We need an eight-rotor camera drone for film crews who now hire a helicopter or don't get the shot. We'd sell it bare, with motors, propellers and motor electronics, about 4,000 a year, and I want parts and assembly under $900. The crew adds gimbal, camera, flight controller and a 22.2 V six-cell pack (20 Ah, 2.5 kg). Gimbal, camera and pack come to 6.8 kg together, and with all that on it should hover for 12 minutes. Plan on 4,000 W at peak. The camera costs more than the aircraft, so if one motor quits, the pilot must still be able to bring it down under control.

One person carries it. Keep the bare aircraft under 5 kg and make it pack into a case of 600 x 600 x 550 mm inside, by hand, without tools. Ready to fly it must stay within 1.6 m tip to tip, because crews take off from pickup beds and small platforms. They also park it fully loaded on smooth floors and wet decks, and it mustn't sag or spread there, even with the power off.

Existing gimbals clamp on two 12 mm tubes at 155 mm centres, so give them that, with 280 mm free down to the ground. In flight the camera turns all the way round, looking level, and nothing of the aircraft may be in the picture from five seconds after the pilot asks for a clear view. Rotor buzz mustn't reach the picture either. The pilot has to see at a glance which end is the front. Dry weather only, -10 to 40 °C, but expect dust.

The designer's answer:

## What 6.8 kg asks of eight rotors

With an airframe of 5.0 kg (4.7 kg of pieces and 0.3 kg of leads), take-off mass is 11.8 kg, or 116 N: 14.5 N a rotor. If one motor stops, the other seven can still balance lift, tilt and yaw with at most 20.6 N on any of them. I aim for 24.5 N at full throttle.

Hover time sets the propeller. Eight discs of 381 mm have 0.91 m². Ideal hover power is 116^1.5 / √(2 × 1.225 × 0.91) = 840 W, so about 1,680 W from the pack at half overall efficiency. Four fifths of 20 Ah at 22.2 V is 355 Wh: 12.7 minutes. Propellers of 300 mm would give 10.

On a 1,045 mm diagonal, neighbours stand about 400 mm apart and the tips clear by about 17 mm at the closest. The span is 1,423 mm.

## Choices that shape the aircraft

| Question | Chosen | Alternative | Why it loses |
|---|---|---|---|
| Rotors | eight, all on one level | six larger ones | after a failure four must lift 29 N each just to hover |
| Packing | arms fold down | arms swing sideways | a 365 mm arm square to its 169.5 mm pivot radius ends 402 mm out: over 800 mm across |
| Clear view | legs lift outward | fixed legs | they stand beside the lens |
| Holding the legs | crank and link past dead centre | servo straight on the leg | 58 N × 0.16 m = 9.3 N·m, against a 2.5 N·m servo |
| Plates and most tubes | phenolic laminate | carbon laminate | stiffer, but much dearer |
| | | aluminium tube | 0.25 kg more in the arms alone |

## An arm that thrust holds open

The arm rises 8° and folds through 95°. Its root turns on an M4 screw in a bracket between two decks 35 mm apart. Thrust presses the root's back against the bracket, so the latch holds only the arm's weight and landing shocks. The latch is a knob over the hinge: 47° of turn frees the root's lug, and a sprung ball marks the locked position.

The arm tube is 25 x 1 mm. At the root's mouth, full thrust gives 24.5 N × 330 mm / 435 mm³ = 19 MPa. With a modulus of about 7 GPa the rotor rises 8 mm. That flexibility is the price of phenolic.

Each motor leans 3° sideways, alternately left and right. In hover this adds 14.5 × sin 3° × 0.52 = 0.39 N·m of yaw to a reaction torque of about 0.29 N·m. One tube serves both leans: it has two rivet holes near its outer end, and whichever lies underneath sets the lean.

## Rotors without gears

A 41 x 14 mm stator at 400 rpm/V drives the propeller directly. I take 60% propeller efficiency and 7,500 rpm at full throttle.

| Case | Torque needed | Motor gives |
|---|---|---|
| Hover | 0.29 N·m | 0.3 rated |
| Busiest rotor with one motor out | 0.41 N·m | 0.5 peak, so land soon |
| Full throttle | 0.49 N·m | 0.5 peak |

Hover and full throttle pass by under 5% on that assumed efficiency. A thrust stand must show the torque, and the winding's heat at 40 °C; if either is too high, the stator must grow.

Two 695 bearings carry a 5 mm shaft, and a clip hands the thrust to them. A fan on the bell draws air through the stator; dry weather allows open windows, but dust comes in with the air.

The blades fold, so each swings on a 6 mm post. An 8 g blade with its centre 92 mm from the shaft pulls 640 N at the no-load speed of 8,880 rpm, and about 460 N at full throttle. At 640 N the tapped post sees 640 × 1.75 / 19.9 = 56 MPa in bending. The M3 screw only pinches the washers for friction.

## Legs that lock without current

Fully loaded on a slippery floor, each skid carries 58 N, 159.5 mm outboard of the leg's pivot. The locked crank and link push along a line 28.4 mm from that pivot: 58 × 159.5 / 28.4 = 326 N. The crank stands 8° past dead centre with the link on a stop screw, so this load never turns the servo. The crank has its own 12 mm journal in a bush, and the servo floats on its eyelets and gives torque only. A spring pulls the knee shut with the power off.

Lifting is easy. With all of a 170 g leg's mass at the skid, it needs 0.65 N·m at the leg and less at the crank, against 2 N·m rated. The crank's 123° at 30°/s take 4.1 s.

A 14 x 2 mm cross tube ties both leg housings: 58 N × 172.5 mm / 199 mm³ = 50 MPa. Phenolic would bear that, but at 7 GPa each housing would tip by 0.07 rad and move its skid 27 mm outward. So the tube is aluminium: 10,000 × 68 / (70,000 × 1,395) = 0.007 rad, or 2.7 mm at the skid. The leg tubes are aluminium too. The skids stay phenolic and rest on the dampers at their ends: 29 N × (186 mm)³ / (3 × 7,000 × 1,815) = 5 mm of bow, but their tees reach the floor after 3 mm.

## Keeping the buzz off the camera

The rack's two 12 mm rails hang on four silicone dampers, 17 N each with camera and pack in balance. The pack rides there too, so its mass steadies the camera. V struts reach from the gear rails out to the dampers.

## Making 4,000 a year

Eight arms mean 32,000 of most arm parts, which pays for dies and moulds.

| Pieces | Material | Process and what it asks |
|---|---|---|
| Decks, lid, tray, front and absorber plates | phenolic laminate, 2 mm | routed; flat outlines |
| Arm, skid, rail and rack cross tubes | phenolic laminate | sawn, and drilled in jigs where they are pinned |
| Leg tubes; cross tube between their housings | aluminium 6061-T6; 7075-T6 | drawn tube, sawn, drilled in jigs and anodised |
| Brackets, heat sinks, motor bases, bell caps, propeller mounts, struts, cranks, leg sockets, rear plates | aluminium A380 | die cast with draft; fits machined afterwards |
| Roots, pods, knobs, hangers, tees, fans, blades | PA6-GF30 | moulded |
| Hub base and cover | PC-ABS V0 | moulded |
| Clamps, saddle, housing blocks | aluminium 6063-T6 | slices of extrusion, drilled |
| Links | aluminium 6061-T6 | blanked, eyes reamed |
| Motor shafts | stainless 420 | headed, turned, hardened, ground |
| Dampers, grommets, caps | silicone | pressed |

Rear plate and leg socket are symmetrical, so one casting serves left and right. Stators, magnets, bearings, servos, plugs and screws are bought.

## 180 A between the decks

4,000 W at 22.2 V is 180 A. A power board between the decks feeds eight 40 A controllers, one in each motor pod on a finned heat sink. The leads run inside the arms with 34 mm to spare; folding takes 23 mm. The pack's two plugs differ in size and gender, so it can't be connected in reverse. Accessory, flight-controller and leg-servo feeds are fused. The pack is not: a blown pack fuse would drop the aircraft. But a shorted arm lead can start a fire, so each arm has a 60 A fuse on the power board. It carries its controller's full 40 A at two thirds of its rating and blows only on a short; the other seven rotors are sized for the loss of one. A bench short with a full pack must show that it breaks cleanly.

## Assembly and service

The motor shaft goes into the upper bearing first, over a hollow anvil under the inner ring, so no pressing force passes through the balls. The lower bearing follows. Phase wires are soldered with the motor held over its pod. Gear and rack are joined first and the lower deck is set on them; then come legs, arms, upper deck and latches. Four screws release the lid over the power board.

## Check against the brief

| Target | Verdict |
|---|---|
| 6.8 kg, 12 min | to be tested; estimate 12.7 min |
| 4,000 W at 22.2 V | to be tested at full power; the motors take 8 × 500 W, and the battery plugs are rated for 200 A and see 180 A for seconds, where 150 A plugs would fall 30 A short |
| Landing after a motor failure | to be tested; 20.6 of 24.5 N |
| Under 5 kg | missed: 4.7 kg of pieces and 0.3 kg of leads make 5.0 kg; 0.2 kg must come out, and from which parts is to be worked out |
| 1.6 m open | met: 1,423 mm |
| Case, no tools | met: about 540 x 510 x 480 mm, legs down, in 600 x 600 x 550 mm; knobs, arms and blades turn by hand |
| 12 mm tubes at 155 mm | met: 12 mm rails, 77.5 mm either side of the middle |
| 280 mm free | met: 310 mm, about 305 mm parked loaded |
| Clear view in 5 s | time met: 4.1 s; raised legs stay above the rack's underside, but how wide a lens sees past skids and rotors is to be tested |
| Parked loaded, power off | open: the lock holds, but the buyer must say whether the remaining give may stand. As cross tube and legs bend, each skid moves out about 3 mm and the aircraft sinks about 1.5 mm, then 3 mm more as the skids bow until their tees touch the floor; phenolic cross and leg tubes, a tenth as stiff, would save 0.09 kg but give about 30 mm and 15 mm |
| No buzz in the picture | to be tested; first the dampers' stiffness must be worked out, to put the loaded rack's natural frequency well below the rotors' 96 turns a second in hover |
| Front visible | met: red roots, pods and propeller covers on the two nose arms |
| Dust, -10 to 40 °C | to be tested; the bearings have only shields and the motors are open, so if grit gets in, they need sealed bearings and screened air inlets |
| $900 at 4,000 a year | not costed; served by phenolic laminate, extrusion slices and shared castings, but part prices and assembly time must be added up before release |

Weak spots, and what they ask:
- **Hard landings.** At twice the weight a phenolic cross tube would reach 100 MPa, close to what it stands. Aluminium gives a tenth as much, so the same touchdown can load it √10 times as hard: 320 MPa, past the 240 MPa at which 6061-T6 yields. Hence 7075-T6, good for nearly 500 MPa; drop tests must show that links and castings stand the shock too.
- **Blade neck.** Missed: thrust bends it at about 100 MPa before centrifugal relief. A broken blade can hit someone, so the neck must be thickened, by an amount to be worked out for fatigue and proved in long runs at 7,500 rpm on a stronger motor, as this one would overheat. A heavier blade pulls harder on its post, and it must still fold square to its mount for packing.
- **Leg-servo supply.** With both servos stalled at 5 A, its regulator gives off about 3 W in a case without vents. So the retract board cuts off a servo that draws over 2 A for 0.5 s, until the pilot switches the legs again.
- **No stop button.** Pulling the red plug cuts every drive, but puts a hand under turning rotors. The throttles come from the crew's flight controller, so the manual must forbid flight with one that can't stop all eight from a guarded switch on the pilot's transmitter.

The model that follows has neither the thicker blade necks nor the saving of 0.2 kg yet; these two hold up its release, as do the sums, tests and buyer's answer still open above.

design.py (build123d, millimetres) builds the pieces and their assembly, and ends with product, the parts list, where each made piece names the folder of its shop programs. Its other words: bodies: what moves as one, the first standing still; joins: how the copies of a body hold; joints: a tree, each at 0 in the pose drawn; stops: copies that meet at the end of a range; loops: pins that close a linkage; followers: pushed along until they touch; springs: their two ends; cables: drawn only; order: each copy with the way it comes from, and how far; show: about six seconds of the product at work; carries: the load of its use; yearly: how many are made in a year; spec: the ratings, loads, sizes and flows of such a product; drives: what moves each axis; tools: tool points with their payload; balances: it walks, flies, swims or balances. Part 1 of 4:

FILE: design.py
"""Folding-arm camera octocopter: two-deck centre frame, eight arms with direct-drive rotors, retracting legs and a damped payload rack."""

import math

from build123d import *


def sin(degrees):
    return math.sin(math.radians(degrees))


def cos(degrees):
    return math.cos(math.radians(degrees))


def tan(degrees):
    return math.tan(math.radians(degrees))


def polar(radius, degrees):
    return radius * cos(degrees), radius * sin(degrees)


# ---------------------------------------------------------------- sizes
DRAFT, CAST_DRAFT, CORE_DRAFT = 1, 1.5, 2.5  # plastics; die castings outside and inside
M5, M3, M3_CLEAR, M25, M25_CLEAR, M2_CLEAR = 5, 3, 3.2, 2.5, 2.8, 2.4
TAPPING_D, TAPPING_PILOT, SUNK_HEAD_D = 2.9, 2.4, 5.6  # screw for plastics and its hole; head of an ISO 10642 M2.5
LEAD_IN, SCREW_HOLE = 0.4, 9
GLUE_GAP, SLIP, PROFILE_PLAY = 0.05, 0.05, 0.1  # on the radius: in a glued seat, a bored clamp and an extruded bore
PLATE_T, TUBE_WALL, SKID_WALL = 2, 1, 1.5
WASHER_T = 0.5  # also the flange of a top-hat spacer
SPACER_OD, SPACER_LONG = 5, 19  # round spacers in the rack dampers and on the spring posts

# Arms: M1 to M8, anticlockwise from above; M1 and M2 are the red nose
WHEELBASE, ARMS, FIRST_ARM = 1045, 8, -112.5
ARM_STEP = 360 / ARMS
DIHEDRAL, LEAN = 8, 3
HINGE_R, HINGE_Z = 169.5, 426
ARM_FOLD = 95
ARM_TUBE_D, ARM_TUBE_L = 25, 325
TUBE_RISE = 18  # tube axis over the pivot

# Centre frame
FRAME_D, VALLEY_R, FINGER_HALF, VALLEY_FILLET = 337.5, 132, 20, 14
BOTTOM_DECK_Z, DECK_GAP = 419, 35
FLOOR_Z = BOTTOM_DECK_Z + PLATE_T
TOP_DECK_Z = FLOOR_Z + DECK_GAP
ROOF_Z = TOP_DECK_Z + PLATE_T
HATCH_R, WINDOW_R, WINDOW_HALF = 74, 100, 25
LID_R, LID_NOTCH_R, LID_END_NOTCH_R = 92, 78, 66
LID_SLOT_R, LID_SLOT_L, LID_SLOT_W, LID_SLOT_FAN = 43, 42, 5, 38
LID_HOLE_Y, LID_HOLE_D = 45, 9
PILLAR_D = 6
LID_PILLARS = [polar(86, a) for a in (67.5, 112.5, -112.5, -67.5)]
DECK_PILLARS = [polar(112, 45 + 90 * k) for k in range(4)]
SPARE_HOLES = [(-8, -116), (8, -122), *[polar(119, 47 + 90 * k) for k in range(4)]]
TIE_SLOTS = [(s * 112, y) for s in (-1, 1) for y in (-14, 14)]
TAB_W, TAB_L = 28, 8

# Hinge bracket
BRACKET_BACK, BRACKET_HALF, BRACKET_GAP, BRACKET_ROOF = 151, 19, 12.6, 5
EAR_R, EAR_HALF = 5.5, 17.5
BRACKET_SCREWS = [(x, s * 15.6) for x in (156, 164.5) for s in (-1, 1)]
BRACKET_TAP, BRACKET_POCKET = 6.5, 4
PIVOT_D = 4

# Arm root
ROOT_D, ROOT_L, ROOT_NOSE, ROOT_BOSS_R, ROOT_BOSS_W = 29, 36, (38, 2.5), 5, 24.2
ROOT_CABLE_D = 21
ROOT_POCKETS = [(3.8, 6, -0.9), (9.5, 27, -0.9), (29, 34, 1)]  # from and to along the tube, and how near the middle
RIVET_X, RIVET_D, RIVET_SEAT = 21, 3.2, 14.2
WEDGE_SLOPE = math.degrees(math.atan2(ROOT_NOSE[1], ROOT_NOSE[0]) + math.asin(ROOT_BOSS_R / math.hypot(*ROOT_NOSE)))
SPUR_DROP, SPUR_TIP, SPUR_FOOT = 12, 9, 18  # folded, the spur under the root lies flat against the underside of the bottom deck
KEEL_LEAN = WEDGE_SLOPE + DIHEDRAL + 90 - ARM_FOLD
FOLD_NOTCH_R = HINGE_R - ROOT_BOSS_R / cos(KEEL_LEAN) + (HINGE_Z - FLOOR_Z) * tan(KEEL_LEAN) - 0.5  # the deck's edge stays clear of the keel

# Latch
KNOB_R, KNOB_D, KNOB_H = 163.5, 25, 18
KNOB_SKIRT_Z, KNOB_DISC_Z, KNOB_DISC_TOP = 2, 5.4, 8
LUG_REACH, LUG_HALF, LUG_H, LUG_PLAY = 9.5, 3.5, 5, 0.45  # the catch on the root, under the knob's skirt
DETENT_R, DETENT_FOOT_R, DETENT_HOLE_D, BALL_D = 19, 3, 2, 3
BALL_Z = math.sqrt(BALL_D**2 - DETENT_HOLE_D**2) / 2
DETENT_SPRING_Z, DETENT_SPRING_L, DETENT_SPRING_D, DETENT_WIRE, DETENT_FREE = 2.25, 9, 3, 0.5, 11  # it presses with 6 N
KNOB_BUSH_D, KNOB_BUSH_L, KNOB_PLAY = 5, 10, 0.2  # the bush passes through the deck and stands on the bracket
KNOB_BUSH_TOP = KNOB_BUSH_L - PLATE_T
CAM_RISE, CAM_FROM, CAM_TO = 0.8, -26, -6  # the lead-in that draws the lug home
KNOB_TURN, KNOB_OVERRUN = 47, 3  # open, its foot meets a screw head; shut, it may turn a little past the click

# Motor pod; heights are over the tube axis
POD_R, POD_WALL, POD_BOTTOM, POD_TOP = 30, 1.8, -4.5, 7
POD_SOCKET_D, POD_SOCKET_END, POD_SOCKET_FLOOR = 28.2, 57, 33
POD_RIVET_X = -45  # a rivet under the socket pins the pod and sets the motor's lean
INSERT_D, INSERT_L = 3.5, 5.7  # heat-set inserts M2.5, one at each end of a boss
POD_BOSS_D, POD_NECK_HALF = 6.4, 12.3
POD_WAY_W, POD_WAY_H, POD_WAY_Z, POD_WAY_X = 21, 8, (POD_TOP + POD_BOTTOM) / 2, POD_WALL - POD_R  # the cable way
POWER_LEAD_D, THROTTLE_LEAD_D, THROTTLE_LEAD_Y = 5, 2, -6.5
POD_BOLTS = [polar(28, 45 + 90 * k) for k in range(4)]
SINK_BOTTOM, SINK_RIM, SINK_TOP, SINK_WALL, SINK_TABLE_R = -13.5, -9.5, -5, 1.4, 22
SINK_FINS, SINK_FIN_STEP, SINK_RIBS = 8, 8.5, 12
LENS_D, LENS_H, LAMP_HOLE_D = 14.6, 6, 10
PAD_T, PAD_GAP, PAD_LAND_D = 0.5, 0.4, 5.5
ESC_D, ESC_FLATS, ESC_T, ESC_SCREWS = 54.5, 48.5, 1.6, [(-4, -14.5), (-4, 14.5)]
ESC_Z = SINK_TOP + PAD_GAP
ESC_POWER_PADS, ESC_SIGNAL_PAD = [(-19.5, 3.2), (-19.5, -3.2)], (-17, -10.5)
ESC_PHASE_PADS = [(18.3, -9), (19.5, 0), (18.3, 9)]
GROMMET_D, GROMMET_NECK, GROMMET_LIP, GROMMET_SQUEEZE = 7, 5.2, 1, 0.25
EYELET_D, EYELET_FLANGE = 4, 7  # top-hat spacers for M2.5, in the gaskets and in the servos' lugs
ABSORBER_Z = POD_TOP + GROMMET_LIP
ABSORBER_EAR_R, ABSORBER_HOLE_D, ABSORBER_VENT_R = 4.8, 11, 21.5
VENT_L, VENT_W, PHASE_LIP = 20, 8, 0.8
PHASE_LEAD_D, PHASE_HOLES = 3.4, [(1.2, y) for y in (-5, 0, 5)]  # in the grommet of the inboard vent

# Motor, 41 x 14 stator, 24 slots and 22 poles
BASE_Z = ABSORBER_Z + PLATE_T
BASE_D, BASE_T, BASE_TUBE_D, BASE_SHOULDER_D, BASE_LIP_D, BASE_TOP = 32, 3, 16, 19, 11, 30
MOTOR_BOLTS = [polar(12.5, 45 + 90 * k) for k in range(4)]
BEARING_BORE, BEARING_D, BEARING_W, BEARING_RACE_D = 5, 13, 4, 7.6  # 695
UPPER_BEARING_Z = 25
SPACER_D, SPACER_WALL = 12.5, 0.7
SPACER_L = UPPER_BEARING_Z - BASE_Z - BEARING_W
STATOR_D, STATOR_H, STATOR_Z, SLOTS, POLES, AIR_GAP = 41, 14, 15.5, 24, 22, 0.25
TOOTH_W, YOKE_R, SHOE_T, COIL_END = 1.5, 10.5, 1, 1.8
BELL_D, CAN_WALL, CAN_Z, CAP_Z, CAP_T, CAP_SPIGOT = 46, 1, 14.5, 32, 2, 1.5
CAP_NOSE_D, CAP_HUB_L, CAP_HUB_W, CAP_SPOKES = 7.4, 23, 11, 6
SHAFT_Z, SHAFT_TOP, SHAFT_HEAD_D, SHAFT_PRESS = 7.8, 41, 6, 0.02
SHIM_D, SHIM_T = 10, 0.3  # DIN 988; its thickness is chosen to take up the end float
CLIP_GROOVE_D, CLIP_T, CLIP_D = 4, 0.7, 9  # DIN 6799
GROOVE_TOP = BASE_Z - SHIM_T
GROOVE_BOTTOM = GROOVE_TOP - CLIP_T - 0.05
FAN_Z = CAP_Z + CAP_T
FAN_T, FAN_VANES = 1.2, 12

# Propeller, 381 x 132
PROP_D, PROP_PITCH, BLADE_PIVOT = 381, 132, 26.5
MOUNT_Z, MOUNT_T, MOUNT_WAIST, MOUNT_END_R, MOUNT_SCREW_X = 38.5, 3, 9, 6.5, 8
BLADE_WASHER_T, BLADE_T, BLADE_EYE_R, COVER_T = 0.25, 3, 6.5, 1.5
POST_D, POST_PLAY, POST_PINCH = 6, 0.2, 0.1  # each blade swings on a post of the mount; its screw only draws the cover down by the pinch, for friction
POST_H = BLADE_T + 2 * BLADE_WASHER_T - POST_PINCH
BLADE_Z = MOUNT_Z + MOUNT_T + BLADE_WASHER_T + BLADE_T / 2
COVER_Z = BLADE_Z + BLADE_T / 2 + BLADE_WASHER_T
HUB_HEIGHT = COVER_Z + COVER_T
BLADE_L = PROP_D / 2 - BLADE_PIVOT
# span from the pivot, leading edge, trailing edge, height of the leading edge, share of the full pitch angle, thickness, edge land
BLADE_NECK = [(7, 5.5, -5.5, 0, 0, 3, 3), (13, 5.5, -8, 0.5, 0.22, 2.9, 1.6), (21, 6, -16, 1.2, 0.6, 2.8, 1), (29, 6.5, -24.5, 1.8, 1, 2.7, 0.8)]
BLADE_SPAN = [BLADE_NECK[-1], (60, 6.3, -20.3, 0.5, 1, 2.3, 0.8), (95, 6, -15.5, -0.3, 1, 1.9, 0.8), (130, 5.7, -10.8, -0.4, 1, 1.6, 0.8), (BLADE_L, 5.5, -6, -0.2, 1, 1.3, 0.8)]
AEROFOIL = [(0, 0), (0.1, 0.68), (0.32, 1), (0.66, 0.64), (1, 0)]  # share of the chord, share of the crown
BLADE_FOLD_BACK, BLADE_FOLD_AHEAD = 92, 117
MOTOR_X = (WHEELBASE / 2 - HINGE_R + (TUBE_RISE + HUB_HEIGHT) * sin(DIHEDRAL)) / cos(DIHEDRAL)
TUBE_X = MOTOR_X - POD_SOCKET_FLOOR - ARM_TUBE_L

# Power hub
HUB_D, HUB_WALL, HUB_BASE_H, HUB_COVER_H = 102, 1.6, 4, 16
HUB_BOARD_D, HUB_BOARD_T = 96, 2
HUB_BOARD_Z = FLOOR_Z + HUB_BASE_H
HUB_SCREWS = [polar(26, 45 + 90 * k) for k in range(4)]
HUB_SPOUT_D, HUB_SPOUT_L = 38, 5
OUTLET_NECK_L = HUB_SPOUT_L + HUB_WALL
HUB_MAIN_PADS, MAIN_LEAD_D, ACCESSORY_LEAD_D, CORE_D = [(9, 0), (-9, 0)], 6, 2.6, 1.2
HUB_INPUT_Y, HUB_ACCESSORY_PADS, PIN_STEP = -27, [(3.6, -11), (-3.6, -11)], 2.54
HUB_GEAR_PADS = [(k * PIN_STEP, 12) for k in (-1, 0, 1)]
HUB_XT60_Y, XT60_PITCH, XT60_LEG_D = 24, 7.2, 4.5  # the flight controller's own supply
OUTLET_Z = FLOOR_Z - HUB_SPOUT_L
SOCKET_R, SOCKET_L, SOCKET_W, PLUG_L, PLUG_NOSE = 36, 15, 9, 15, 9
SOCKET_LEGS, SOCKET_LEG_D = (38.2, 42.8), 2
SOCKET_Z = HUB_BOARD_Z + HUB_BOARD_T + SOCKET_W / 2
SIGNAL_R = 42
FUSE_L, FUSE_W, FUSE_H = 11, 5, 4
ARM_FUSES = [(s * 22, y) for s in (1, -1) for y in (-10.5, -3.5, 3.5, 10.5)]  # between the battery leads' pads and the arm sockets
MAIN_PLUG_AT, MAIN_PLUG_L = (24.5, 138, 411), 30
LEAD_CLIP_AT, LEAD_CLIP_WALL, LEAD_CLIP_REACH = (14, 68), 1.2, 9
XT60_Y, XT60_HOLES = -62, 25

# Gear rails, hangers and rack
RAIL_D, RAIL_X, UPPER_RAIL_L, LOWER_RAIL_L, LOWER_RAIL_Z = 12, 83, 236, 294, 362
CLAMP_TOP, CLAMP_HALF, CLAMP_L, CLAMP_SCREW_X, CLAMP_SLIT, CLAMP_JAW = 8.5, 12.5, 13, 9.5, (1.2, 2.7), -4.5
UPPER_RAIL_Z = BOTTOM_DECK_Z - CLAMP_TOP
RAIL_CLAMP_Y, OVER_RAIL_Z = 56, BOTTOM_DECK_Z - 1.2  # the leads cross between rail and deck
HANGER_Y, HANGER_L, RING_R = 106, 11, 8.3
PADDLE_X, PADDLE_H, PADDLE_T = 36.5, 39, 3
STRUT_Y, STRUT_SPREAD, STRUT_RING_L, STRUT_T, STRUT_W, STRUT_FOOT_T = 115, 22, 8, 6.5, 7, 4
RACK_X, RACK_Z, RACK_L, RACK_CROSS_Y, RACK_CROSS_D, RACK_CROSS_X = 77.5, 322, 326, 155, 8, 68
RACK_PLATE_Z = RACK_Z + CLAMP_TOP
DAMPER_X, DAMPER_D, DAMPER_H, DAMPER_NECK, DAMPER_HEAD = 109, 22, 14, 10, 3.5
STRUT_FOOT_Z = RACK_PLATE_Z + PLATE_T + DAMPER_HEAD
STRUT_SLOPE = 45
RAIL_SCREW_SEAT, RAIL_BOSS_R, HANGER_BOSS_END, STRUT_BOSS_END = 8.6, 3.5, 15, 11.5  # cross screws pin hangers and struts to the rails
RACK_CROSS_RISE, RAIL_CAP_T, SADDLE_L, SADDLE_SCREW = 3, 2, 10, 8
SADDLE_REACH, SADDLE_JAW, SADDLE_SLIT, SADDLE_DROP, SADDLE_PINCH = 11, 4.25, 1.5, 14.5, 10.5
TRAY_CLAMP_Y = 44
TRAY_OUTLINE = [(30, 31, 60), (70, 22, 30), (91, 30, 8), (91, 62, 8), (47, 66, 14), (45, 106, 20), (52, 130, 12), (30, 188, 30)]
TRAY_SLOTS, TRAY_SLOT_L, TRAY_SLOT_W = (63, 103, 140), 42, 13
TRAY_STRAPS = [(s * 35, y) for s in (-1, 1) for y in (63, 105)]

# Legs; in a leg's own frame the pivot is the origin, z runs up the tube and x points outboard
GEAR_TRACK, SKID_Z, SKID_D, SKID_L = 511, 13, 16, 460
LEG_SPLAY, LEG_LIFT, LEG_L, LEG_OFFSET, LEG_TUBE_D = 25, 67, 386, -4, 25
LEG_PIVOT = (GEAR_TRACK / 2 - LEG_L * sin(LEG_SPLAY) - LEG_OFFSET * cos(LEG_SPLAY), SKID_Z + LEG_L * cos(LEG_SPLAY) - LEG_OFFSET * sin(LEG_SPLAY))
LEG_SOCKET_D, LEG_SOCKET_FLOOR, LEG_SOCKET_END, LEG_BOSS_D = 29, 17, 48, 13
LEG_CLAMP_AT, LEG_CLAMP_HALF, LEG_SLIT = (-21, -43.5), 5, 1.6
HORN_Z = -38  # where the link takes hold
SLEEVE_D, SLEEVE_STEP_D, SLEEVE_PLAY = 7, 10, 0.03
FRONT_PLATE_Y, REAR_PLATE_Y = -21, 30  # inner faces
REAR_PLATE_T, REAR_WEB_T, REAR_RIB_W = 8, 3, 3
BLOCK_HALF, BLOCK_BOTTOM, BLOCK_SCREW_Z, BLOCK_PIN_Y = 8.3, 377, 381, 0
CROSS_TUBE_D, CROSS_TUBE_WALL, CROSS_TUBE_Y, CROSS_TUBE_Z = 14, 2, -9, 395
LOBE_HALF, LOBE_H, LOBE_WALL = 15, 20, 3  # the block's seat for the cross tube
CROSS_SCREW_L, CROSS_THREAD_L = 30, 18.5  # the screw passes the tube and threads into the block behind it
TEE_D, TEE_SLEEVE_D, TEE_SLEEVE_L, TEE_BOTTOM, TEE_FLOOR, TEE_TOP, TEE_SCREW_Z, TEE_SEAT = 28.5, 19.5, 62, 2, 11, 32, 23, 17.8
TEE_PIN_HOLE = 2.6  # the tips of the tee's screws pin the leg
LEG_TUBE_L = LEG_L - LEG_SOCKET_FLOOR - TEE_FLOOR
SKID_RING_D, SKID_RING_L, SKID_CAP_T = 26, 20, 3
COLLAR_Z, COLLAR_D, COLLAR_H, COLLAR_EAR_X, COLLAR_EAR_T, COLLAR_GAP = -182, 29, 7, 17, 4.5, 0.5
SPRING_D, SPRING_WIRE, SPRING_FITTED, SPRING_FREE = 8, 1.1, 70, 58.5
WIRE_D, EYE_R, EYE_WRAP = 1, 2.55, 270
WIRE_SLEEVE_D, WIRE_SLEEVE_L, WIRE_SLEEVE_SEAM = 3.5, 4, 0.5
PIN_D, LEG_PIN, CRANK_PIN_SIZE = 6, (3, 7), (4, 6)  # shoulder screws M5: lengths of shoulder and thread
PIN_EYE_R = (PIN_D + WIRE_D) / 2 + SLIP
SERVO_AT, SERVO_L, SERVO_W, SERVO_SHAFT, SERVO_HOLE_D = (135.5, 377), 40, 20, 10, 4.2  # standard servo case
SERVO_HOLES = [(SERVO_SHAFT - SERVO_L / 2 + x, y) for x in (-24, 24) for y in (-5, 5)]
SPLINE_D, SPLINE_ROOT, SPLINE_TEETH, SPLINE_L = 5.9, 5.4, 25, 4  # 25T servo spline
SERVO_LUG_T, SERVO_NOSE, SERVO_DEPTH, SPLINE_TOP = 2.5, 7.5, 29.5, 12.2
SERVO_SPACER_L, SERVO_FLOAT = 8, 0.1  # the lugs float on their eyelets, so the servo gives torque and bears no side load
SERVO_Y = REAR_PLATE_Y + REAR_PLATE_T + SERVO_SPACER_L
JOURNAL_D, BUSH_D, BUSH_PRESS, BUSH_FLANGE_D, BUSH_FLANGE_T, CRANK_FLOAT = 12, 14, 0.05, 20, 1, 0.1  # the crank's own bearing
CRANK_R, CRANK_T, LINK_T, LINK_W, LINK_EYE_R = 21.5, 6, 2.5, 9, 6.5
CRANK_Y = REAR_PLATE_Y - BUSH_FLANGE_T - CRANK_FLOAT - CRANK_T
CRANK_WEB_Z = SERVO_Y - SPLINE_TOP - 0.2 - CRANK_Y
CRANK_L = CRANK_WEB_Z + SPLINE_L
HORN_HALF = CRANK_Y - LEG_PIN[0]
LINK_Y = (HORN_HALF + CRANK_Y - LINK_T) / 2
OVER_CENTRE, STOP_REACH, STOP_HEAD_D = 8, 10, 5.5
CASE_AT, CASE_L, CASE_W, CASE_H, CASE_WALL = (110, 392), 45, 27, 14, 1.5
RETRACT_L, RETRACT_W, RETRACT_T, RETRACT_Z, RETRACT_SCREWS = 40, 22, 1.6, 3, [(-7.5, 7), (16, 7)]
RETRACT_BUTTON, RETRACT_LAMP = (-16, 7.5), (-16, 3.5)
SERVO_PORTS, RETRACT_INLET, SERVO_PLUG_H = [(-17, -5), (-12, -5)], (13.5, -7), 16.5  # servo plugs of 2.54 pitch; the pack's inlet is a JST PH, which takes neither


def on_leg(x, z, lift=0):
    """Where a point of the leg lies in the frame's x and z."""
    a = LEG_SPLAY + lift
    return LEG_PIVOT[0] + x * cos(a) - z * sin(a), LEG_PIVOT[1] + x * sin(a) + z * cos(a)


def step(start, length, degrees):
    return start[0] + length * cos(degrees), start[1] + length * sin(degrees)


def bearing_to(a, b):
    return math.degrees(math.atan2(b[1] - a[1], b[0] - a[0]))


# With the gear down, the crank stands past dead centre and the link lies on its stop screw. The leg's spring hangs on the crank pin and pulls the knee shut, with the servo off
HORN_DOWN, HORN_UP = on_leg(LEG_OFFSET, HORN_Z), on_leg(LEG_OFFSET, HORN_Z, LEG_LIFT)
CRANK_ANGLE = bearing_to(SERVO_AT, HORN_DOWN) + OVER_CENTRE
CRANK_PIN = step(SERVO_AT, CRANK_R, CRANK_ANGLE)
LINK_L, LINK_ANGLE = math.dist(CRANK_PIN, HORN_DOWN), bearing_to(CRANK_PIN, HORN_DOWN)
KNEE = LINK_ANGLE - CRANK_ANGLE
STOP_AT = step(step((CRANK_R, 0), STOP_REACH, KNEE), (LINK_W + STOP_HEAD_D) / 2, KNEE - 90)  # on the crank
LEG_DIP = 0.7  # the leg swings in by this as the crank passes dead centre
REACH_UP = math.dist(SERVO_AT, HORN_UP)
CRANK_TRAVEL = CRANK_ANGLE - bearing_to(SERVO_AT, HORN_UP) + math.degrees(math.acos((CRANK_R**2 + REACH_UP**2 - LINK_L**2) / (2 * CRANK_R * REACH_UP)))
SPRING_POST = on_leg(LEG_OFFSET + COLLAR_EAR_X, COLLAR_Z)
WIRE_ANGLE = bearing_to(CRANK_PIN, SPRING_POST)
SPRING_START = math.dist(CRANK_PIN, SPRING_POST) + (SPACER_OD + SPRING_WIRE) / 2 - SPRING_FITTED  # its hooks lie round the post and in the wire's eye
WIRE_L = round(SPRING_START - EYE_R + (WIRE_D + SPRING_WIRE) / 2, 1)
WIRE_SKEW = math.degrees(math.atan2(PIN_EYE_R, WIRE_L))
WIRE_Y = (CRANK_Y - CRANK_PIN_SIZE[0] + LINK_Y) / 2
SPRING_Y = WIRE_Y - EYE_R

UP = (Align.CENTER, Align.CENTER, Align.MIN)
DOWN = (Align.CENTER, Align.CENTER, Align.MAX)


# ---------------------------------------------------------------- sketches
def outline(corners, plane=Plane.XY):
    """A polygon of (x, y) or (x, y, corner radius)."""
    with BuildSketch(plane) as sketch:
        Polygon(*[c[:2] for c in corners], align=None)
        for c in corners:
            if len(c) > 2:
                fillet(sketch.vertices().sort_by_distance((c[0], c[1], 0))[0], c[2])
    return sketch.sketch


def section(corners):
    """Half a turned section, as (radius, height)."""
    return outline(corners, Plane.XZ)


def turned_by(corners, degrees):
    return [(c[0] * cos(degrees) - c[1] * sin(degrees), c[0] * sin(degrees) + c[1] * cos(degrees), *c[2:]) for c in corners]


def both_sides(corners):
    """The corners and their mirror images across x = 0."""
    return [*corners, *[(-c[0], *c[1:]) for c in reversed(corners)]]


def hull(x0, r0, x1, r1, plane=Plane.XY):
    """Two circles on the x axis and the tangents between them."""
    a = math.degrees(math.acos((r0 - r1) / (x1 - x0)))
    near, far = (x0 + r0 * cos(a), r0 * sin(a)), (x1 + r1 * cos(a), r1 * sin(a))
    with BuildSketch(plane) as sketch:
        with BuildLine():
            ThreePointArc(near, (x0 - r0, 0), (near[0], -near[1]))
            Line((near[0], -near[1]), (far[0], -far[1]))
            ThreePointArc((far[0], -far[1]), (x1 + r1, 0), far)
            Line(far, near)
        make_face()
    return sketch.sketch


def lozenge(z):
    """The plan of the propeller mount and its cover."""
    with BuildSketch(Plane.XY.offset(z)) as sketch:
        add(hull(0, MOUNT_WAIST, BLADE_PIVOT, MOUNT_END_R))
        add(hull(-BLADE_PIVOT, MOUNT_END_R, 0, MOUNT_WAIST))
    return sketch.sketch


def flipped(sketch):
    """The same outline facing the other way, to draft it from the parting line."""
    return [-face for face in sketch.faces()]


def star(tip):
    """The outline of a deck; tip: the corners at the end of one finger, along x."""
    foot = (VALLEY_R - FINGER_HALF * sin(ARM_STEP / 2)) / cos(ARM_STEP / 2)
    finger = [(foot, -FINGER_HALF, VALLEY_FILLET), *tip, (foot, FINGER_HALF, VALLEY_FILLET)]
    return outline([c for k in range(ARMS) for c in turned_by(finger, FIRST_ARM + k * ARM_STEP)])


def round_the_frame(spots):
    return [c for k in range(ARMS) for c in turned_by(spots, FIRST_ARM + k * ARM_STEP)]


def spline_outline(play=0):
    return [polar((SPLINE_ROOT if k % 2 else SPLINE_D) / 2 + play, 180 * k / SPLINE_TEETH) for k in range(2 * SPLINE_TEETH)]


RAIL_CLAMP_SCREWS = [(s * RAIL_X + x, y) for s in (1, -1) for y in (-RAIL_CLAMP_Y, RAIL_CLAMP_Y) for x in (-CLAMP_SCREW_X, CLAMP_SCREW_X)]
XT60_SCREWS = [(s * XT60_HOLES / 2, XT60_Y) for s in (-1, 1)]
LEAD_CLIP_SCREWS = [(s * (LEAD_CLIP_AT[0] + LEAD_CLIP_REACH), LEAD_CLIP_AT[1]) for s in (1, -1)]


# ---------------------------------------------------------------- centre frame
def make_top_deck():
    tip = [(FRAME_D / 2, -FINGER_HALF, 3), (FRAME_D / 2, FINGER_HALF, 3)]
    window = [(HATCH_R * cos(16), -HATCH_R * sin(16)), (WINDOW_R, -WINDOW_HALF - 3, 7), (WINDOW_R, WINDOW_HALF + 3, 7), (HATCH_R * cos(16), HATCH_R * sin(16))]
    window = [(*c[:2], c[2] if len(c) > 2 else 4) for c in window]
    with BuildPart() as deck:
        extrude(star(tip), PLATE_T)
        extrude(outline([c for k in range(ARMS) for c in turned_by(window, k * ARM_STEP)]), PLATE_T, mode=Mode.SUBTRACT)
        with Locations(*round_the_frame(BRACKET_SCREWS), *LID_PILLARS, *DECK_PILLARS, *SPARE_HOLES):
            Hole(M3_CLEAR / 2)
        with Locations(*round_the_frame([(KNOB_R, 0)])):
            Hole(KNOB_BUSH_D / 2 + SLIP)
        with Locations(*round_the_frame([step((KNOB_R, 0), -DETENT_R, turn) for turn in (0, KNOB_TURN)])):
            Hole(DETENT_HOLE_D / 2)
    return deck.part


def make_lid():
    corners = []
    for k in range(ARMS):
        notch = LID_END_NOTCH_R if k % 4 == 2 else LID_NOTCH_R
        corners += turned_by([(*polar(LID_R, -16), 3), (notch, -WINDOW_HALF + 7, 8), (notch, WINDOW_HALF - 7, 8), (*polar(LID_R, 16), 3)], k * ARM_STEP)
    with BuildPart() as lid:
        with BuildSketch():
            add(outline(corners))
            for side in (0, 180):
                with PolarLocations(LID_SLOT_R, 3, side - LID_SLOT_FAN, 3 * LID_SLOT_FAN):
                    SlotOverall(LID_SLOT_L, LID_SLOT_W, mode=Mode.SUBTRACT)
            with Locations((0, -LID_HOLE_Y), (0, 0), (0, LID_HOLE_Y)):
                SlotOverall(2 * LID_HOLE_D, LID_HOLE_D, rotation=90, mode=Mode.SUBTRACT)
        extrude(amount=PLATE_T)
        with Locations(*LID_PILLARS):
            Hole(M3_CLEAR / 2)
    return lid.part


def make_bottom_deck():
    end = FRAME_D / 2
    tip = [(end, -FINGER_HALF, 2), (end, -BRACKET_GAP - 1, 0.8), (FOLD_NOTCH_R, -BRACKET_GAP - 1, 1.6), (FOLD_NOTCH_R, BRACKET_GAP + 1, 1.6), (end, BRACKET_GAP + 1, 0.8), (end, FINGER_HALF, 2)]
    tab = both_sides([(TAB_W / 2 + 5, -VALLEY_R + 5), (TAB_W / 2 + 5, -VALLEY_R), (TAB_W / 2, -VALLEY_R, 2), (TAB_W / 2, -VALLEY_R - TAB_L, 3)])
    with BuildPart() as deck:
        with BuildSketch():
            add(star(tip))
            add(outline(tab))
            Circle(HUB_SPOUT_D / 2 + 0.3, mode=Mode.SUBTRACT)
            with Locations(*TIE_SLOTS):
                SlotOverall(18, 5, rotation=90, mode=Mode.SUBTRACT)
            with Locations((0, -90), (0, 90)):
                SlotOverall(44, 14, mode=Mode.SUBTRACT)  # ways for accessory leads
            with Locations(*round_the_frame([(BRACKET_BACK - 8, 0)])):
                Circle(3.5, mode=Mode.SUBTRACT)
        extrude(amount=PLATE_T)
        with Locations(*round_the_frame(BRACKET_SCREWS), *LID_PILLARS, *DECK_PILLARS, *HUB_SCREWS, *RAIL_CLAMP_SCREWS, *XT60_SCREWS, *LEAD_CLIP_SCREWS):
            Hole(M3_CLEAR / 2)
    return deck.part


def bracket_way():
    """The room between the bracket's cheeks, for the root and the arm's leads."""
    roof_z = DECK_GAP - BRACKET_ROOF
    with BuildPart() as room:
        extrude(outline(both_sides([(BRACKET_GAP + 0.1, 0), (BRACKET_GAP + 0.1 - roof_z * tan(CAST_DRAFT), roof_z, 2)]), Plane.YZ.offset(BRACKET_BACK - 1)), 30)
    return room.part


def make_bracket(machined=True):
    """Hinge bracket; x is the radius from the frame's centre, z the height over the bottom deck."""
    pivot_z = HINGE_Z - FLOOR_Z
    front = lambda z: HINGE_R - (z - pivot_z) * tan(DRAFT)
    with BuildPart() as bracket:
        extrude(outline([(BRACKET_BACK, 0), (front(0), 0), (front(DECK_GAP), DECK_GAP), (BRACKET_BACK + DECK_GAP * tan(DRAFT), DECK_GAP)], Plane.XZ), BRACKET_HALF, both=True)
        ear = [(HINGE_R - 4, 0), (HINGE_R + EAR_R + 0.3, 0), (HINGE_R + EAR_R, pivot_z + EAR_R, EAR_R), (HINGE_R - 4, pivot_z + EAR_R)]
        extrude(outline(ear, Plane.XZ), EAR_HALF, both=True)
        add(bracket_way(), mode=Mode.SUBTRACT)
        for side in (90, -90):
            with Locations(Location((HINGE_R, 0, pivot_z), (side, 0, 0)) * Pos(0, 0, EAR_HALF)):
                Cone(3.7, 3.9, 3, align=UP, mode=Mode.SUBTRACT)  # seat of the pivot screw's head
        x0, x1, z0, z1 = BRACKET_BACK + 2.2, HINGE_R - 2.4, 9, DECK_GAP - 9
        pockets = ([(x0, z0, 1.1), (x1 - 1.5, z0, 1.1), (x0, z1 - 2, 1.1)], [(x1, z1, 1.1), (x0 + 1.5, z1, 1.1), (x1, z0 + 2, 1.1)])
        for pocket in pockets:
            with BuildPart(mode=Mode.PRIVATE) as relief:
                extrude(flipped(outline(pocket, Plane.XZ.offset(BRACKET_HALF))), BRACKET_POCKET, taper=CORE_DRAFT + 1.5)
                mirror(about=Plane.XZ)
            add(relief.part, mode=Mode.SUBTRACT)
        if machined:
            with Locations(Location((HINGE_R, 0, pivot_z), (90, 0, 0))):
                Cylinder(PIVOT_D / 2 + 0.05, BRACKET_HALF + 1, align=UP, mode=Mode.SUBTRACT)
                Cylinder(PIVOT_D / 2, BRACKET_HALF + 1, align=DOWN, mode=Mode.SUBTRACT)  # M4, in the left ear
            with Locations(*[(x, y, DECK_GAP) for x, y in [*BRACKET_SCREWS, (KNOB_R, 0)]]):
                Cylinder(M3 / 2, BRACKET_TAP, align=DOWN, mode=Mode.SUBTRACT)
            with Locations(*BRACKET_SCREWS):
                Cylinder(M3 / 2, BRACKET_TAP, align=UP, mode=Mode.SUBTRACT)
    return bracket.part


def make_knob():
    """Latch knob, on its axis at the top deck. Its skirt closes over the root's lug; an eighth of the way round a gate lets the lug out."""
    r, low = KNOB_D / 2, KNOB_DISC_Z
    with BuildPart() as knob:
        revolve(section([(0, 0), (4.2, 0), (4.35, low), (LUG_REACH + 0.05, low), (LUG_REACH + 0.11, KNOB_SKIRT_Z), (r - 0.1, KNOB_SKIRT_Z), (r, low), (r - 0.1, KNOB_DISC_TOP, 1.2), (0, KNOB_DISC_TOP)]))
        gate = outline(turned_by([(5, -LUG_HALF - 0.6), (r + 2, -LUG_HALF - 0.6), (r + 2, LUG_HALF + 0.6), (5, LUG_HALF + 0.6)], -KNOB_TURN), Plane.XY.offset(low))
        extrude(flipped(gate), low, taper=-DRAFT, mode=Mode.SUBTRACT)
        cam = outline([polar(8, CAM_FROM), polar(LUG_REACH + CAM_RISE, CAM_FROM), polar(LUG_REACH - 0.1, CAM_TO), polar(8, CAM_TO)], Plane.XY.offset(low))
        extrude(flipped(cam), low, taper=-DRAFT, mode=Mode.SUBTRACT)
        side = LUG_HALF + LUG_PLAY
        stop = outline([(2, side), (LUG_REACH + 0.3, side), (LUG_REACH - 0.7, side + 2), (2, side + 2)], Plane.XY.offset(low))
        extrude(flipped(stop), low - KNOB_SKIRT_Z, taper=DRAFT)
        extrude(hull(-DETENT_R, DETENT_FOOT_R + 0.2, r - 5.4, 5.3, Plane.XY.offset(low)), KNOB_H - low, taper=DRAFT)
        chamfer(knob.faces().sort_by(Axis.Z)[-1].edges(), 0.4)
        with Locations((-DETENT_R, 0, 0.3)):
            Cone(DETENT_FOOT_R - 0.1, DETENT_FOOT_R, low - 0.3, align=UP)
            Cone(BALL_D / 2 + 0.16, BALL_D / 2 + 0.06, DETENT_SPRING_Z + DETENT_SPRING_L - 0.3, align=UP, mode=Mode.SUBTRACT)
        for x, d, floor in ((7.8, 6, KNOB_DISC_TOP), (0, 7.2, KNOB_BUSH_TOP - KNOB_PLAY), (-7.4, 5.2, KNOB_DISC_TOP), (-13.3, 4.4, KNOB_DISC_TOP), (-DETENT_R, 3.6, 13)):
            with Locations((x, 0, floor)):
                Cone(d / 2 - (KNOB_H - floor) * tan(DRAFT), d / 2, KNOB_H - floor, align=UP, mode=Mode.SUBTRACT)
        Hole((KNOB_BUSH_D + KNOB_PLAY) / 2)
    return knob.part


def make_hub_base():
    """Insulating tray under the power board, with the spout for the battery leads."""
    r, spout, w = HUB_D / 2, HUB_SPOUT_D / 2, HUB_WALL
    with BuildPart() as base:
        revolve(section([(spout - w, w), (spout - w - 0.12, -HUB_SPOUT_L), (spout - 0.1, -HUB_SPOUT_L), (spout, 0), (r, 0), (r - 0.07, HUB_BASE_H), (r - w, HUB_BASE_H), (r - w - 0.05, w)]))
        with Locations(*HUB_SCREWS):
            Cone(3.4, 3.3, HUB_BASE_H, align=UP)
            Hole(M3_CLEAR / 2)
        with PolarLocations(SOCKET_R + SOCKET_L / 2 + 2, ARMS, FIRST_ARM):
            Cone(1.3, 1.2, HUB_BASE_H, align=UP)  # props under the sockets
    return base.part


def make_outlet_grommet():
    """Closes the spout from below, and grips the leads that leave the hub; its lip springs out over the hub's floor."""
    plug, floor = HUB_SPOUT_D / 2 - HUB_WALL + 0.3, OUTLET_NECK_L
    with BuildPart() as grommet:
        revolve(section([(0, -1.5), (HUB_SPOUT_D / 2, -1.5, 1), (HUB_SPOUT_D / 2, 0), (plug, 0), (plug, floor), (plug + 0.5, floor), (plug - 0.6, floor + 1.2), (plug - 2, floor + 1.2), (plug - 2.2, 4.5), (0, 4.5)]))
        with Locations(*HUB_MAIN_PADS):
            Hole(MAIN_LEAD_D / 2)
        with Locations(*HUB_ACCESSORY_PADS):
            Hole(ACCESSORY_LEAD_D / 2)
        with Locations(*HUB_GEAR_PADS):
            Hole(CORE_D / 2)
    return grommet.part


def hub_notches():
    """The notches in the cover's wall, for the arms' power plugs and signal plugs in turn."""
    notch = lambda half, high: outline(both_sides([(half + 0.4, 0), (half, high, 1)]), Plane.YZ.offset(HUB_D / 2 - 5))
    with BuildPart() as notches:
        for k in range(ARMS):
            extrude(notch(SOCKET_W / 2 + 0.3, HUB_BOARD_T + SOCKET_W + 0.4).rotate(Axis.Z, FIRST_ARM + k * ARM_STEP), 6)
            extrude(notch(5.5, HUB_BOARD_T + 7).rotate(Axis.Z, k * ARM_STEP), 6)
    return notches.part


def make_hub_cover():
    r, w, h = HUB_D / 2, HUB_WALL, HUB_COVER_H
    lean = h * tan(DRAFT)
    with BuildPart() as cover:
        revolve(section([(0, h - w), (r - w - lean, h - w, 1), (r - w, 0), (r, 0), (r - lean, h, 2.5), (0, h)]))
        with Locations(*[(x, y, HUB_BOARD_T) for x, y in HUB_SCREWS]):
            Cone(2.8, 3, h - w - HUB_BOARD_T, align=UP)
            Cone(1.25, 1.15, h - w - HUB_BOARD_T - 1, align=UP, mode=Mode.SUBTRACT)
        add(hub_notches(), mode=Mode.SUBTRACT)
        with BuildSketch(Plane.XY.offset(h)):
            with Locations((0, HUB_INPUT_Y)):
                RectangleRounded(34, 10, 2.5)  # for the flight controller's plug and its latch
            with Locations((0, HUB_XT60_Y)):
                RectangleRounded(18, 10, 1.5)
        extrude(amount=-w, mode=Mode.SUBTRACT)
    return cover.part


def make_hub_board():
    with BuildPart() as board:
        Cylinder(HUB_BOARD_D / 2, HUB_BOARD_T, align=UP)
        with Locations(*HUB_SCREWS):
            Hole(M3_CLEAR / 2)
        with Locations(*round_the_frame([(r, 0) for r in SOCKET_LEGS])):
            Hole(SOCKET_LEG_D / 2)
        with Locations(*[(s * XT60_PITCH / 2, HUB_XT60_Y) for s in (-1, 1)]):
            Hole(XT60_LEG_D / 2)
    return board.part


# ---------------------------------------------------------------- arm
def tube(d, length, wall=TUBE_WALL):
    with BuildPart() as part:
        with BuildSketch():
            Circle(d / 2)
            Circle(d / 2 - wall, mode=Mode.SUBTRACT)
        extrude(amount=length)
    return part.part


POD_RIVET_AT, POD_RIVET_TURNS = MOTOR_X + POD_RIVET_X - TUBE_X, (LEAN, 180 - LEAN)


def make_arm_tube():
    """Whichever of its two outer holes lies underneath takes the pod's rivet: one leans the motor to the left, the other to the right."""
    with BuildPart() as part:
        add(tube(ARM_TUBE_D, ARM_TUBE_L))
        with Locations(Location((0, 0, RIVET_X - TUBE_X), (90, 0, 0))):
            Hole(RIVET_D / 2 + 0.05)
        with Locations(*[Rot(0, 0, turn) * Location((0, 0, POD_RIVET_AT), (0, 90, 0)) for turn in POD_RIVET_TURNS]):
            Cylinder(RIVET_D / 2 + 0.05, ARM_TUBE_D, align=UP, mode=Mode.SUBTRACT)
    return part.part


def root_socket(end_x):
    """The root's socket for the tube, with the cable way behind it."""
    bore = ARM_TUBE_D / 2 + GLUE_GAP
    room = [(-6, 0), (-6, ROOT_CABLE_D / 2 - 0.2), (TUBE_X, ROOT_CABLE_D / 2), (TUBE_X, bore - 0.03), (ROOT_L - 1, bore + 0.22), (ROOT_L, bore + 0.6), (end_x, bore + 0.6 + (end_x - ROOT_L) * tan(DRAFT)), (end_x, 0)]
    with BuildPart() as socket:
        revolve(outline(room, Plane.XY.offset(TUBE_RISE)), Axis((0, 0, TUBE_RISE), (1, 0, 0)))
    return socket.part


def make_root(machined=True):
    """Arm root; the pivot is the origin and x runs along the tube. Its back bears on the bracket under thrust."""
    r, top, back = ROOT_D / 2, TUBE_RISE + ROOT_D / 2 + 1, DIHEDRAL - DRAFT
    keel = lambda x: -ROOT_BOSS_R / cos(WEDGE_SLOPE) + x * tan(WEDGE_SLOPE)
    heel = polar(ROOT_BOSS_R, WEDGE_SLOPE - 90)
    upright = Location((0, 0, 0), (0, DIHEDRAL, 0))
    stop = lambda z: ((HINGE_Z - BOTTOM_DECK_Z + z * cos(ARM_FOLD - DIHEDRAL)) / sin(ARM_FOLD - DIHEDRAL), z)
    spur = [stop(keel(stop(0)[0])), stop(-SPUR_DROP), (SPUR_TIP, -SPUR_DROP), (SPUR_FOOT, keel(SPUR_FOOT))]
    with BuildPart() as root:
        with BuildSketch(Plane.XZ):
            with BuildLine():
                Polyline(heel, *spur, ROOT_NOSE, (ROOT_NOSE[0] + 0.5, ROOT_NOSE[1] + 2), (ROOT_L, 8), (ROOT_L, top), (top * tan(back), top), polar(ROOT_BOSS_R, 90 - back))
                ThreePointArc(polar(ROOT_BOSS_R, 90 - back), (-ROOT_BOSS_R, 0), heel)
            make_face()
        extrude(amount=r + 1, taper=DRAFT)
        with BuildSketch(Plane.YZ):
            with Locations((0, TUBE_RISE)):
                Circle(r)
                Rectangle(ROOT_D, TUBE_RISE + SPUR_DROP + 2, align=(Align.CENTER, Align.MAX))
        extrude(amount=ROOT_L + 5, both=True, mode=Mode.INTERSECT)
        cheek = outline([(-12, -SPUR_DROP - 1), (ROOT_NOSE[0] - 1, -SPUR_DROP - 1), (ROOT_NOSE[0] - 4, keel(ROOT_NOSE[0] - 4) + 1.5), (8, 8, 6), (-12, 8)], Plane.XZ.offset(ROOT_BOSS_W / 2))
        extrude(cheek, r, mode=Mode.SUBTRACT)
        with BuildPart(mode=Mode.PRIVATE) as lug:
            x0, z1 = 0.3 - (ROOF_Z - HINGE_Z) * tan(DRAFT), ROOF_Z + LUG_H - HINGE_Z
            extrude(outline([(x0, z1 - LUG_H - 1), (x0 + 6, z1 - LUG_H - 1), (x0 + 6, z1), (x0, z1)], Plane.XZ), LUG_HALF, taper=DRAFT)
            with Locations((KNOB_R - HINGE_R, 0, 0)):
                Cylinder(LUG_REACH, 50, align=UP, mode=Mode.INTERSECT)
        add(lug.part.moved(upright))
        with BuildPart(mode=Mode.PRIVATE) as pockets:
            for x0, x1, y in ROOT_POCKETS:
                extrude(outline([(x0, -10, 1), (x1, -10, 1), (x1, y, 1), (x0, y, 1)], Plane.XY.offset(-SPUR_DROP)), SPUR_DROP + 12, taper=DRAFT)
            with Locations(Location((0, 0, TUBE_RISE), (0, 90, 0))):
                Cylinder(r - 0.1, 90, mode=Mode.SUBTRACT)
        add(pockets.part, mode=Mode.SUBTRACT)
        with Locations(Location((RIVET_X, -RIVET_SEAT, TUBE_RISE), (90, 0, 0))):
            Cylinder(3.5, 2, align=UP, mode=Mode.SUBTRACT)
            Hole(RIVET_D / 2 + 0.05)
        with Locations(Rot(90, 0, 0)):
            if machined:
                Hole(PIVOT_D / 2 + 0.05)
            else:
                Cone(1.6, 1.85, r, align=UP, mode=Mode.SUBTRACT)
        mirror(about=Plane.XZ)
        add(root_socket(ROOT_L + 4), mode=Mode.SUBTRACT)
    return root.part

def pod_socket():
    """The pod's socket for the tube, with the cable way from it into the pod."""
    bore = ARM_TUBE_D / 2 + GLUE_GAP
    with BuildPart() as socket:
        revolve(outline([(-POD_SOCKET_END, 0), (-POD_SOCKET_END, bore + 0.6), (1 - POD_SOCKET_END, bore + 0.19), (-POD_SOCKET_FLOOR, bore - 0.03), (-POD_SOCKET_FLOOR, 0)]), Axis.X)
        with BuildSketch(Plane.YZ.offset(-POD_SOCKET_FLOOR)):
            with Locations((0, POD_WAY_Z)):
                RectangleRounded(POD_WAY_W, POD_WAY_H, 2.5)
        extrude(amount=9, taper=DRAFT)
    return socket.part


def make_pod(machined=True):
    """Motor pod, on the motor's axis at the height of the tube's; the tube enters from -x."""
    s, inner, boss = POD_SOCKET_D / 2, POD_R - POD_WALL, POD_BOSS_D / 2
    above, below = POD_TOP * tan(DRAFT), -POD_BOTTOM * tan(DRAFT)
    with BuildPart() as pod:
        revolve(section([(0, POD_BOTTOM), (POD_R - below, POD_BOTTOM), (POD_R, 0), (POD_R - above, POD_TOP), (0, POD_TOP)]))
        revolve(outline([(-POD_SOCKET_END, 0), (-POD_SOCKET_END, s), (-POD_R - 1.2, s, 1), (-POD_R - 0.2, 3), (-POD_R - 0.2, 0)]), Axis.X)
        neck = both_sides([(POD_NECK_HALF - below, POD_BOTTOM), (POD_NECK_HALF, 0), (POD_NECK_HALF - above, POD_TOP)])
        extrude(outline(neck, Plane.YZ.offset(-POD_SOCKET_FLOOR)), 8)
        revolve(section([(0, POD_BOTTOM), (inner + below, POD_BOTTOM), (inner, 0), (inner + above, POD_TOP), (0, POD_TOP)]), mode=Mode.SUBTRACT)
        with Locations(*POD_BOLTS):
            Cone(boss, boss - above, POD_TOP, align=UP)
            Cone(boss - below, boss, -POD_BOTTOM, align=DOWN)
            Hole(INSERT_D / 2)
        with Locations((POD_RIVET_X, 0, -RIVET_SEAT)):
            Cone(3.6, 3.8, 3, align=UP)
            if machined:
                Cylinder(RIVET_D / 2 + 0.05, RIVET_SEAT, align=UP, mode=Mode.SUBTRACT)
        add(pod_socket(), mode=Mode.SUBTRACT)
    return pod.part


def make_lead_grip():
    """Squeezed into the pod's cable way from inside, it grips both leads; its lip keeps their pull off the solder."""
    with BuildPart() as grip:
        with BuildSketch():
            RectangleRounded(POD_WAY_H + 0.5, POD_WAY_W + 0.5, 2.7)
        extrude(amount=-4.5)
        with BuildSketch():
            RectangleRounded(POD_WAY_H + 2.5, 9, 1)
        extrude(amount=1.5)
        Hole(POWER_LEAD_D / 2)
        with Locations((0, THROTTLE_LEAD_Y)):
            Cylinder(THROTTLE_LEAD_D / 2, 4.5, align=DOWN, mode=Mode.SUBTRACT)
    return grip.part


def make_heat_sink(machined=True):
    """Closes the pod from below and carries the speed controller; the rotor's wash runs through its ring of fins."""
    w, t, deep = SINK_WALL, SINK_TABLE_R, SINK_TOP - SINK_WALL
    with BuildPart() as sink:
        revolve(section([(LAMP_HOLE_D / 2, SINK_TOP), (LAMP_HOLE_D / 2 + 0.1, deep), (LENS_D / 2 + 0.03, deep), (LENS_D / 2 + 0.23, -11), (LENS_D / 2 + 1.5, -11), (LENS_D / 2 + 1.7, deep),
                         (t - w, deep, 0.8), (t - w + 0.6, SINK_BOTTOM), (POD_R, SINK_BOTTOM), (POD_R - 0.12, SINK_RIM), (POD_R - 4.2, SINK_RIM), (POD_R - 4.4, SINK_BOTTOM + w), (t + 0.5, SINK_BOTTOM + w, 0.8), (t, SINK_TOP)]))
        fin = outline([(POD_R - 3.9, -0.85, 0.4), (POD_R - 0.4, -0.85, 0.4), (POD_R - 0.4, 0.85, 0.4), (POD_R - 3.9, 0.85, 0.4)], Plane.XY.offset(SINK_RIM))
        extrude([fin.face().rotate(Axis.Z, 90 * q + SINK_FIN_STEP * (k - (SINK_FINS - 1) / 2)) for q in range(4) for k in range(SINK_FINS)], SINK_TOP - SINK_RIM, taper=CORE_DRAFT)
        rib = outline([(LENS_D / 2 + 1, -0.9), (t - 0.5, -0.9), (t - 0.5, 0.9), (LENS_D / 2 + 1, 0.9)], Plane.XY.offset(deep))
        extrude([(-rib.face()).rotate(Axis.Z, 15 + 360 * k / SINK_RIBS) for k in range(SINK_RIBS)], 4.4, taper=CORE_DRAFT + 1)
        with Locations(*[(x, y, SINK_BOTTOM) for x, y in POD_BOLTS]):
            Cone(POD_BOSS_D / 2 + 0.1, POD_BOSS_D / 2 - 0.15, POD_BOTTOM - SINK_BOTTOM, align=UP)
        with Locations((POD_R - 1, 0, SINK_BOTTOM)):
            Box(2, 4, 2.2, align=UP)  # land for the gate
        with Locations(*[(x, y, deep) for x, y in ESC_SCREWS]):
            Cone(2.4, 2.7, 4, align=DOWN)
            Cone(PAD_LAND_D / 2, PAD_LAND_D / 2 - 0.1, ESC_Z - deep, align=UP)
        if machined:
            with Locations(*POD_BOLTS):
                Hole(M25_CLEAR / 2)
            with Locations(*ESC_SCREWS):
                Hole(M25 / 2)
    return sink.part


def make_lens():
    r = LENS_D / 2
    with BuildPart() as lens:
        revolve(section([(r, 0), (r - 1.2, 0), (r - 1.3, 1.2 - LENS_H, 1), (0, 1.2 - LENS_H), (0, -LENS_H), (r - 0.08, -LENS_H, 2)]))
    return lens.part


def make_thermal_pad():
    with BuildPart() as pad:
        with BuildSketch():
            Circle(SINK_TABLE_R)
            Circle(LAMP_HOLE_D / 2 + 0.5, mode=Mode.SUBTRACT)
            with Locations(*ESC_SCREWS):
                Circle(PAD_LAND_D / 2 + 0.25, mode=Mode.SUBTRACT)
        extrude(amount=PAD_T)
    return pad.part


def make_speed_controller():
    """Its flats let the cooling air by, and its notches the pod's bosses."""
    with BuildPart() as board:
        with BuildSketch():
            Circle(ESC_D / 2)
            Rectangle(ESC_FLATS, 2 * ESC_D, mode=Mode.INTERSECT)
            with Locations(*POD_BOLTS):
                Circle(POD_BOSS_D / 2 + 0.6, mode=Mode.SUBTRACT)
        extrude(amount=ESC_T)
        with Locations(*ESC_SCREWS):
            Hole(1.35)
    return board.part


def make_absorber_plate():
    with BuildPart() as plate:
        with BuildSketch() as plan:
            Circle(POD_R)
            with Locations(*POD_BOLTS):
                Circle(ABSORBER_EAR_R)
            fillet([v for v in plan.vertices() if min(abs(v.X), abs(v.Y)) > 1 and abs(math.hypot(v.X, v.Y) - POD_R) < 0.01], 3)
            Circle(ABSORBER_HOLE_D / 2, mode=Mode.SUBTRACT)
            with PolarLocations(ABSORBER_VENT_R, 4):
                SlotOverall(VENT_L, VENT_W, rotation=90, mode=Mode.SUBTRACT)  # for air and the phase wires
        extrude(amount=PLATE_T)
        with Locations(*POD_BOLTS):
            Hole(GROMMET_NECK / 2)
        with Locations(*MOTOR_BOLTS):
            Hole(M3_CLEAR / 2)
    return plate.part


def make_phase_grommet():
    """Keeps the three phase wires off the absorber plate's edge; the plate lies from z = 0."""
    with BuildPart() as grommet:
        for z, height, more in ((-PHASE_LIP, PHASE_LIP, 2 * PHASE_LIP), (0, PLATE_T, 0.2), (PLATE_T, PHASE_LIP, 2 * PHASE_LIP)):
            with BuildSketch(Plane.XY.offset(z)):
                SlotOverall(VENT_L + more, VENT_W + more, rotation=90)
            extrude(amount=height)
        with Locations(*PHASE_HOLES):
            Hole(PHASE_LEAD_D / 2)
    return grommet.part


def make_grommet():
    """Absorber gasket at its free height; its eyelet sets how far the screw squeezes it."""
    r, neck, bore, h = GROMMET_D / 2, GROMMET_NECK / 2, EYELET_D / 2, GROMMET_LIP + PLATE_T
    low, high = -GROMMET_SQUEEZE, h + GROMMET_LIP + GROMMET_SQUEEZE
    with BuildPart() as grommet:
        revolve(section([(bore, low), (r, low), (r, GROMMET_LIP), (neck, GROMMET_LIP), (neck, h), (r, h), (r, high), (bore, high)]))
    return grommet.part


# ---------------------------------------------------------------- motor, at its heights over the tube axis, and propeller
def make_motor_base():
    seat, c = BEARING_D / 2, LEAD_IN
    with BuildPart() as base:
        revolve(section([(seat + c, BASE_Z), (BASE_D / 2, BASE_Z), (BASE_D / 2, BASE_Z + BASE_T), (BASE_SHOULDER_D / 2, BASE_Z + BASE_T), (BASE_SHOULDER_D / 2, STATOR_Z), (BASE_TUBE_D / 2, STATOR_Z),
                         (BASE_TUBE_D / 2, BASE_TOP - c), (BASE_TUBE_D / 2 - c, BASE_TOP), (BASE_LIP_D / 2, BASE_TOP), (BASE_LIP_D / 2, UPPER_BEARING_Z + BEARING_W), (seat, UPPER_BEARING_Z + BEARING_W), (seat, BASE_Z + c)]))
        with Locations(*MOTOR_BOLTS):
            Hole(M3 / 2)
    return base.part


def make_bearing_spacer():
    return tube(SPACER_D, SPACER_L, SPACER_WALL)


def teeth(plane):
    with BuildSketch(plane) as sketch:
        with PolarLocations((YOKE_R + STATOR_D / 2) / 2 - 0.5, SLOTS):
            Rectangle(STATOR_D / 2 - YOKE_R, TOOTH_W)
    return sketch.sketch


def make_stator_core():
    r = STATOR_D / 2
    with BuildPart() as core:
        with BuildSketch(Plane.XY.offset(STATOR_Z)):
            Circle(r)
            Circle(r - SHOE_T, mode=Mode.SUBTRACT)
            with PolarLocations(r, SLOTS, 180 / SLOTS):
                Rectangle(4, 1.2, mode=Mode.SUBTRACT)
            add(teeth(Plane.XY))
            Circle(YOKE_R)
            Circle(BASE_TUBE_D / 2 + 0.02, mode=Mode.SUBTRACT)
        extrude(amount=STATOR_H)
    return core.part


def make_winding():
    inner, outer, low, high = YOKE_R + 0.1, STATOR_D / 2 - SHOE_T - 0.1, STATOR_Z - COIL_END, STATOR_Z + STATOR_H + COIL_END
    with BuildPart() as winding:
        revolve(section([(inner, low), (outer - 1, low), (outer, low + 1), (outer, high - 1), (outer - 1, high), (inner, high)]))
        extrude(teeth(Plane.XY.offset(STATOR_Z)), STATOR_H, mode=Mode.SUBTRACT)
        with BuildSketch(Plane.XY.offset(low)):
            with PolarLocations(outer - 2.5, SLOTS, 180 / SLOTS):
                Rectangle(8, 0.5)
        extrude(amount=high - low, mode=Mode.SUBTRACT)
    return winding.part


def make_magnets():
    inner, outer = STATOR_D / 2 + AIR_GAP, BELL_D / 2 - CAN_WALL - 0.02
    with BuildPart() as magnets:
        with BuildSketch(Plane.XY.offset(STATOR_Z)):
            Circle(outer)
            Circle(inner, mode=Mode.SUBTRACT)
            with PolarLocations(inner, POLES):
                Rectangle(1.6, 1, mode=Mode.SUBTRACT)
        extrude(amount=STATOR_H)
    return magnets.part


def make_rotor_can():
    r, inner = BELL_D / 2, BELL_D / 2 - CAN_WALL
    with BuildPart() as can:
        revolve(section([(inner, CAN_Z), (r, CAN_Z), (r, CAP_Z), (inner + 0.3, CAP_Z), (inner, CAP_Z - 0.3)]))
    return can.part
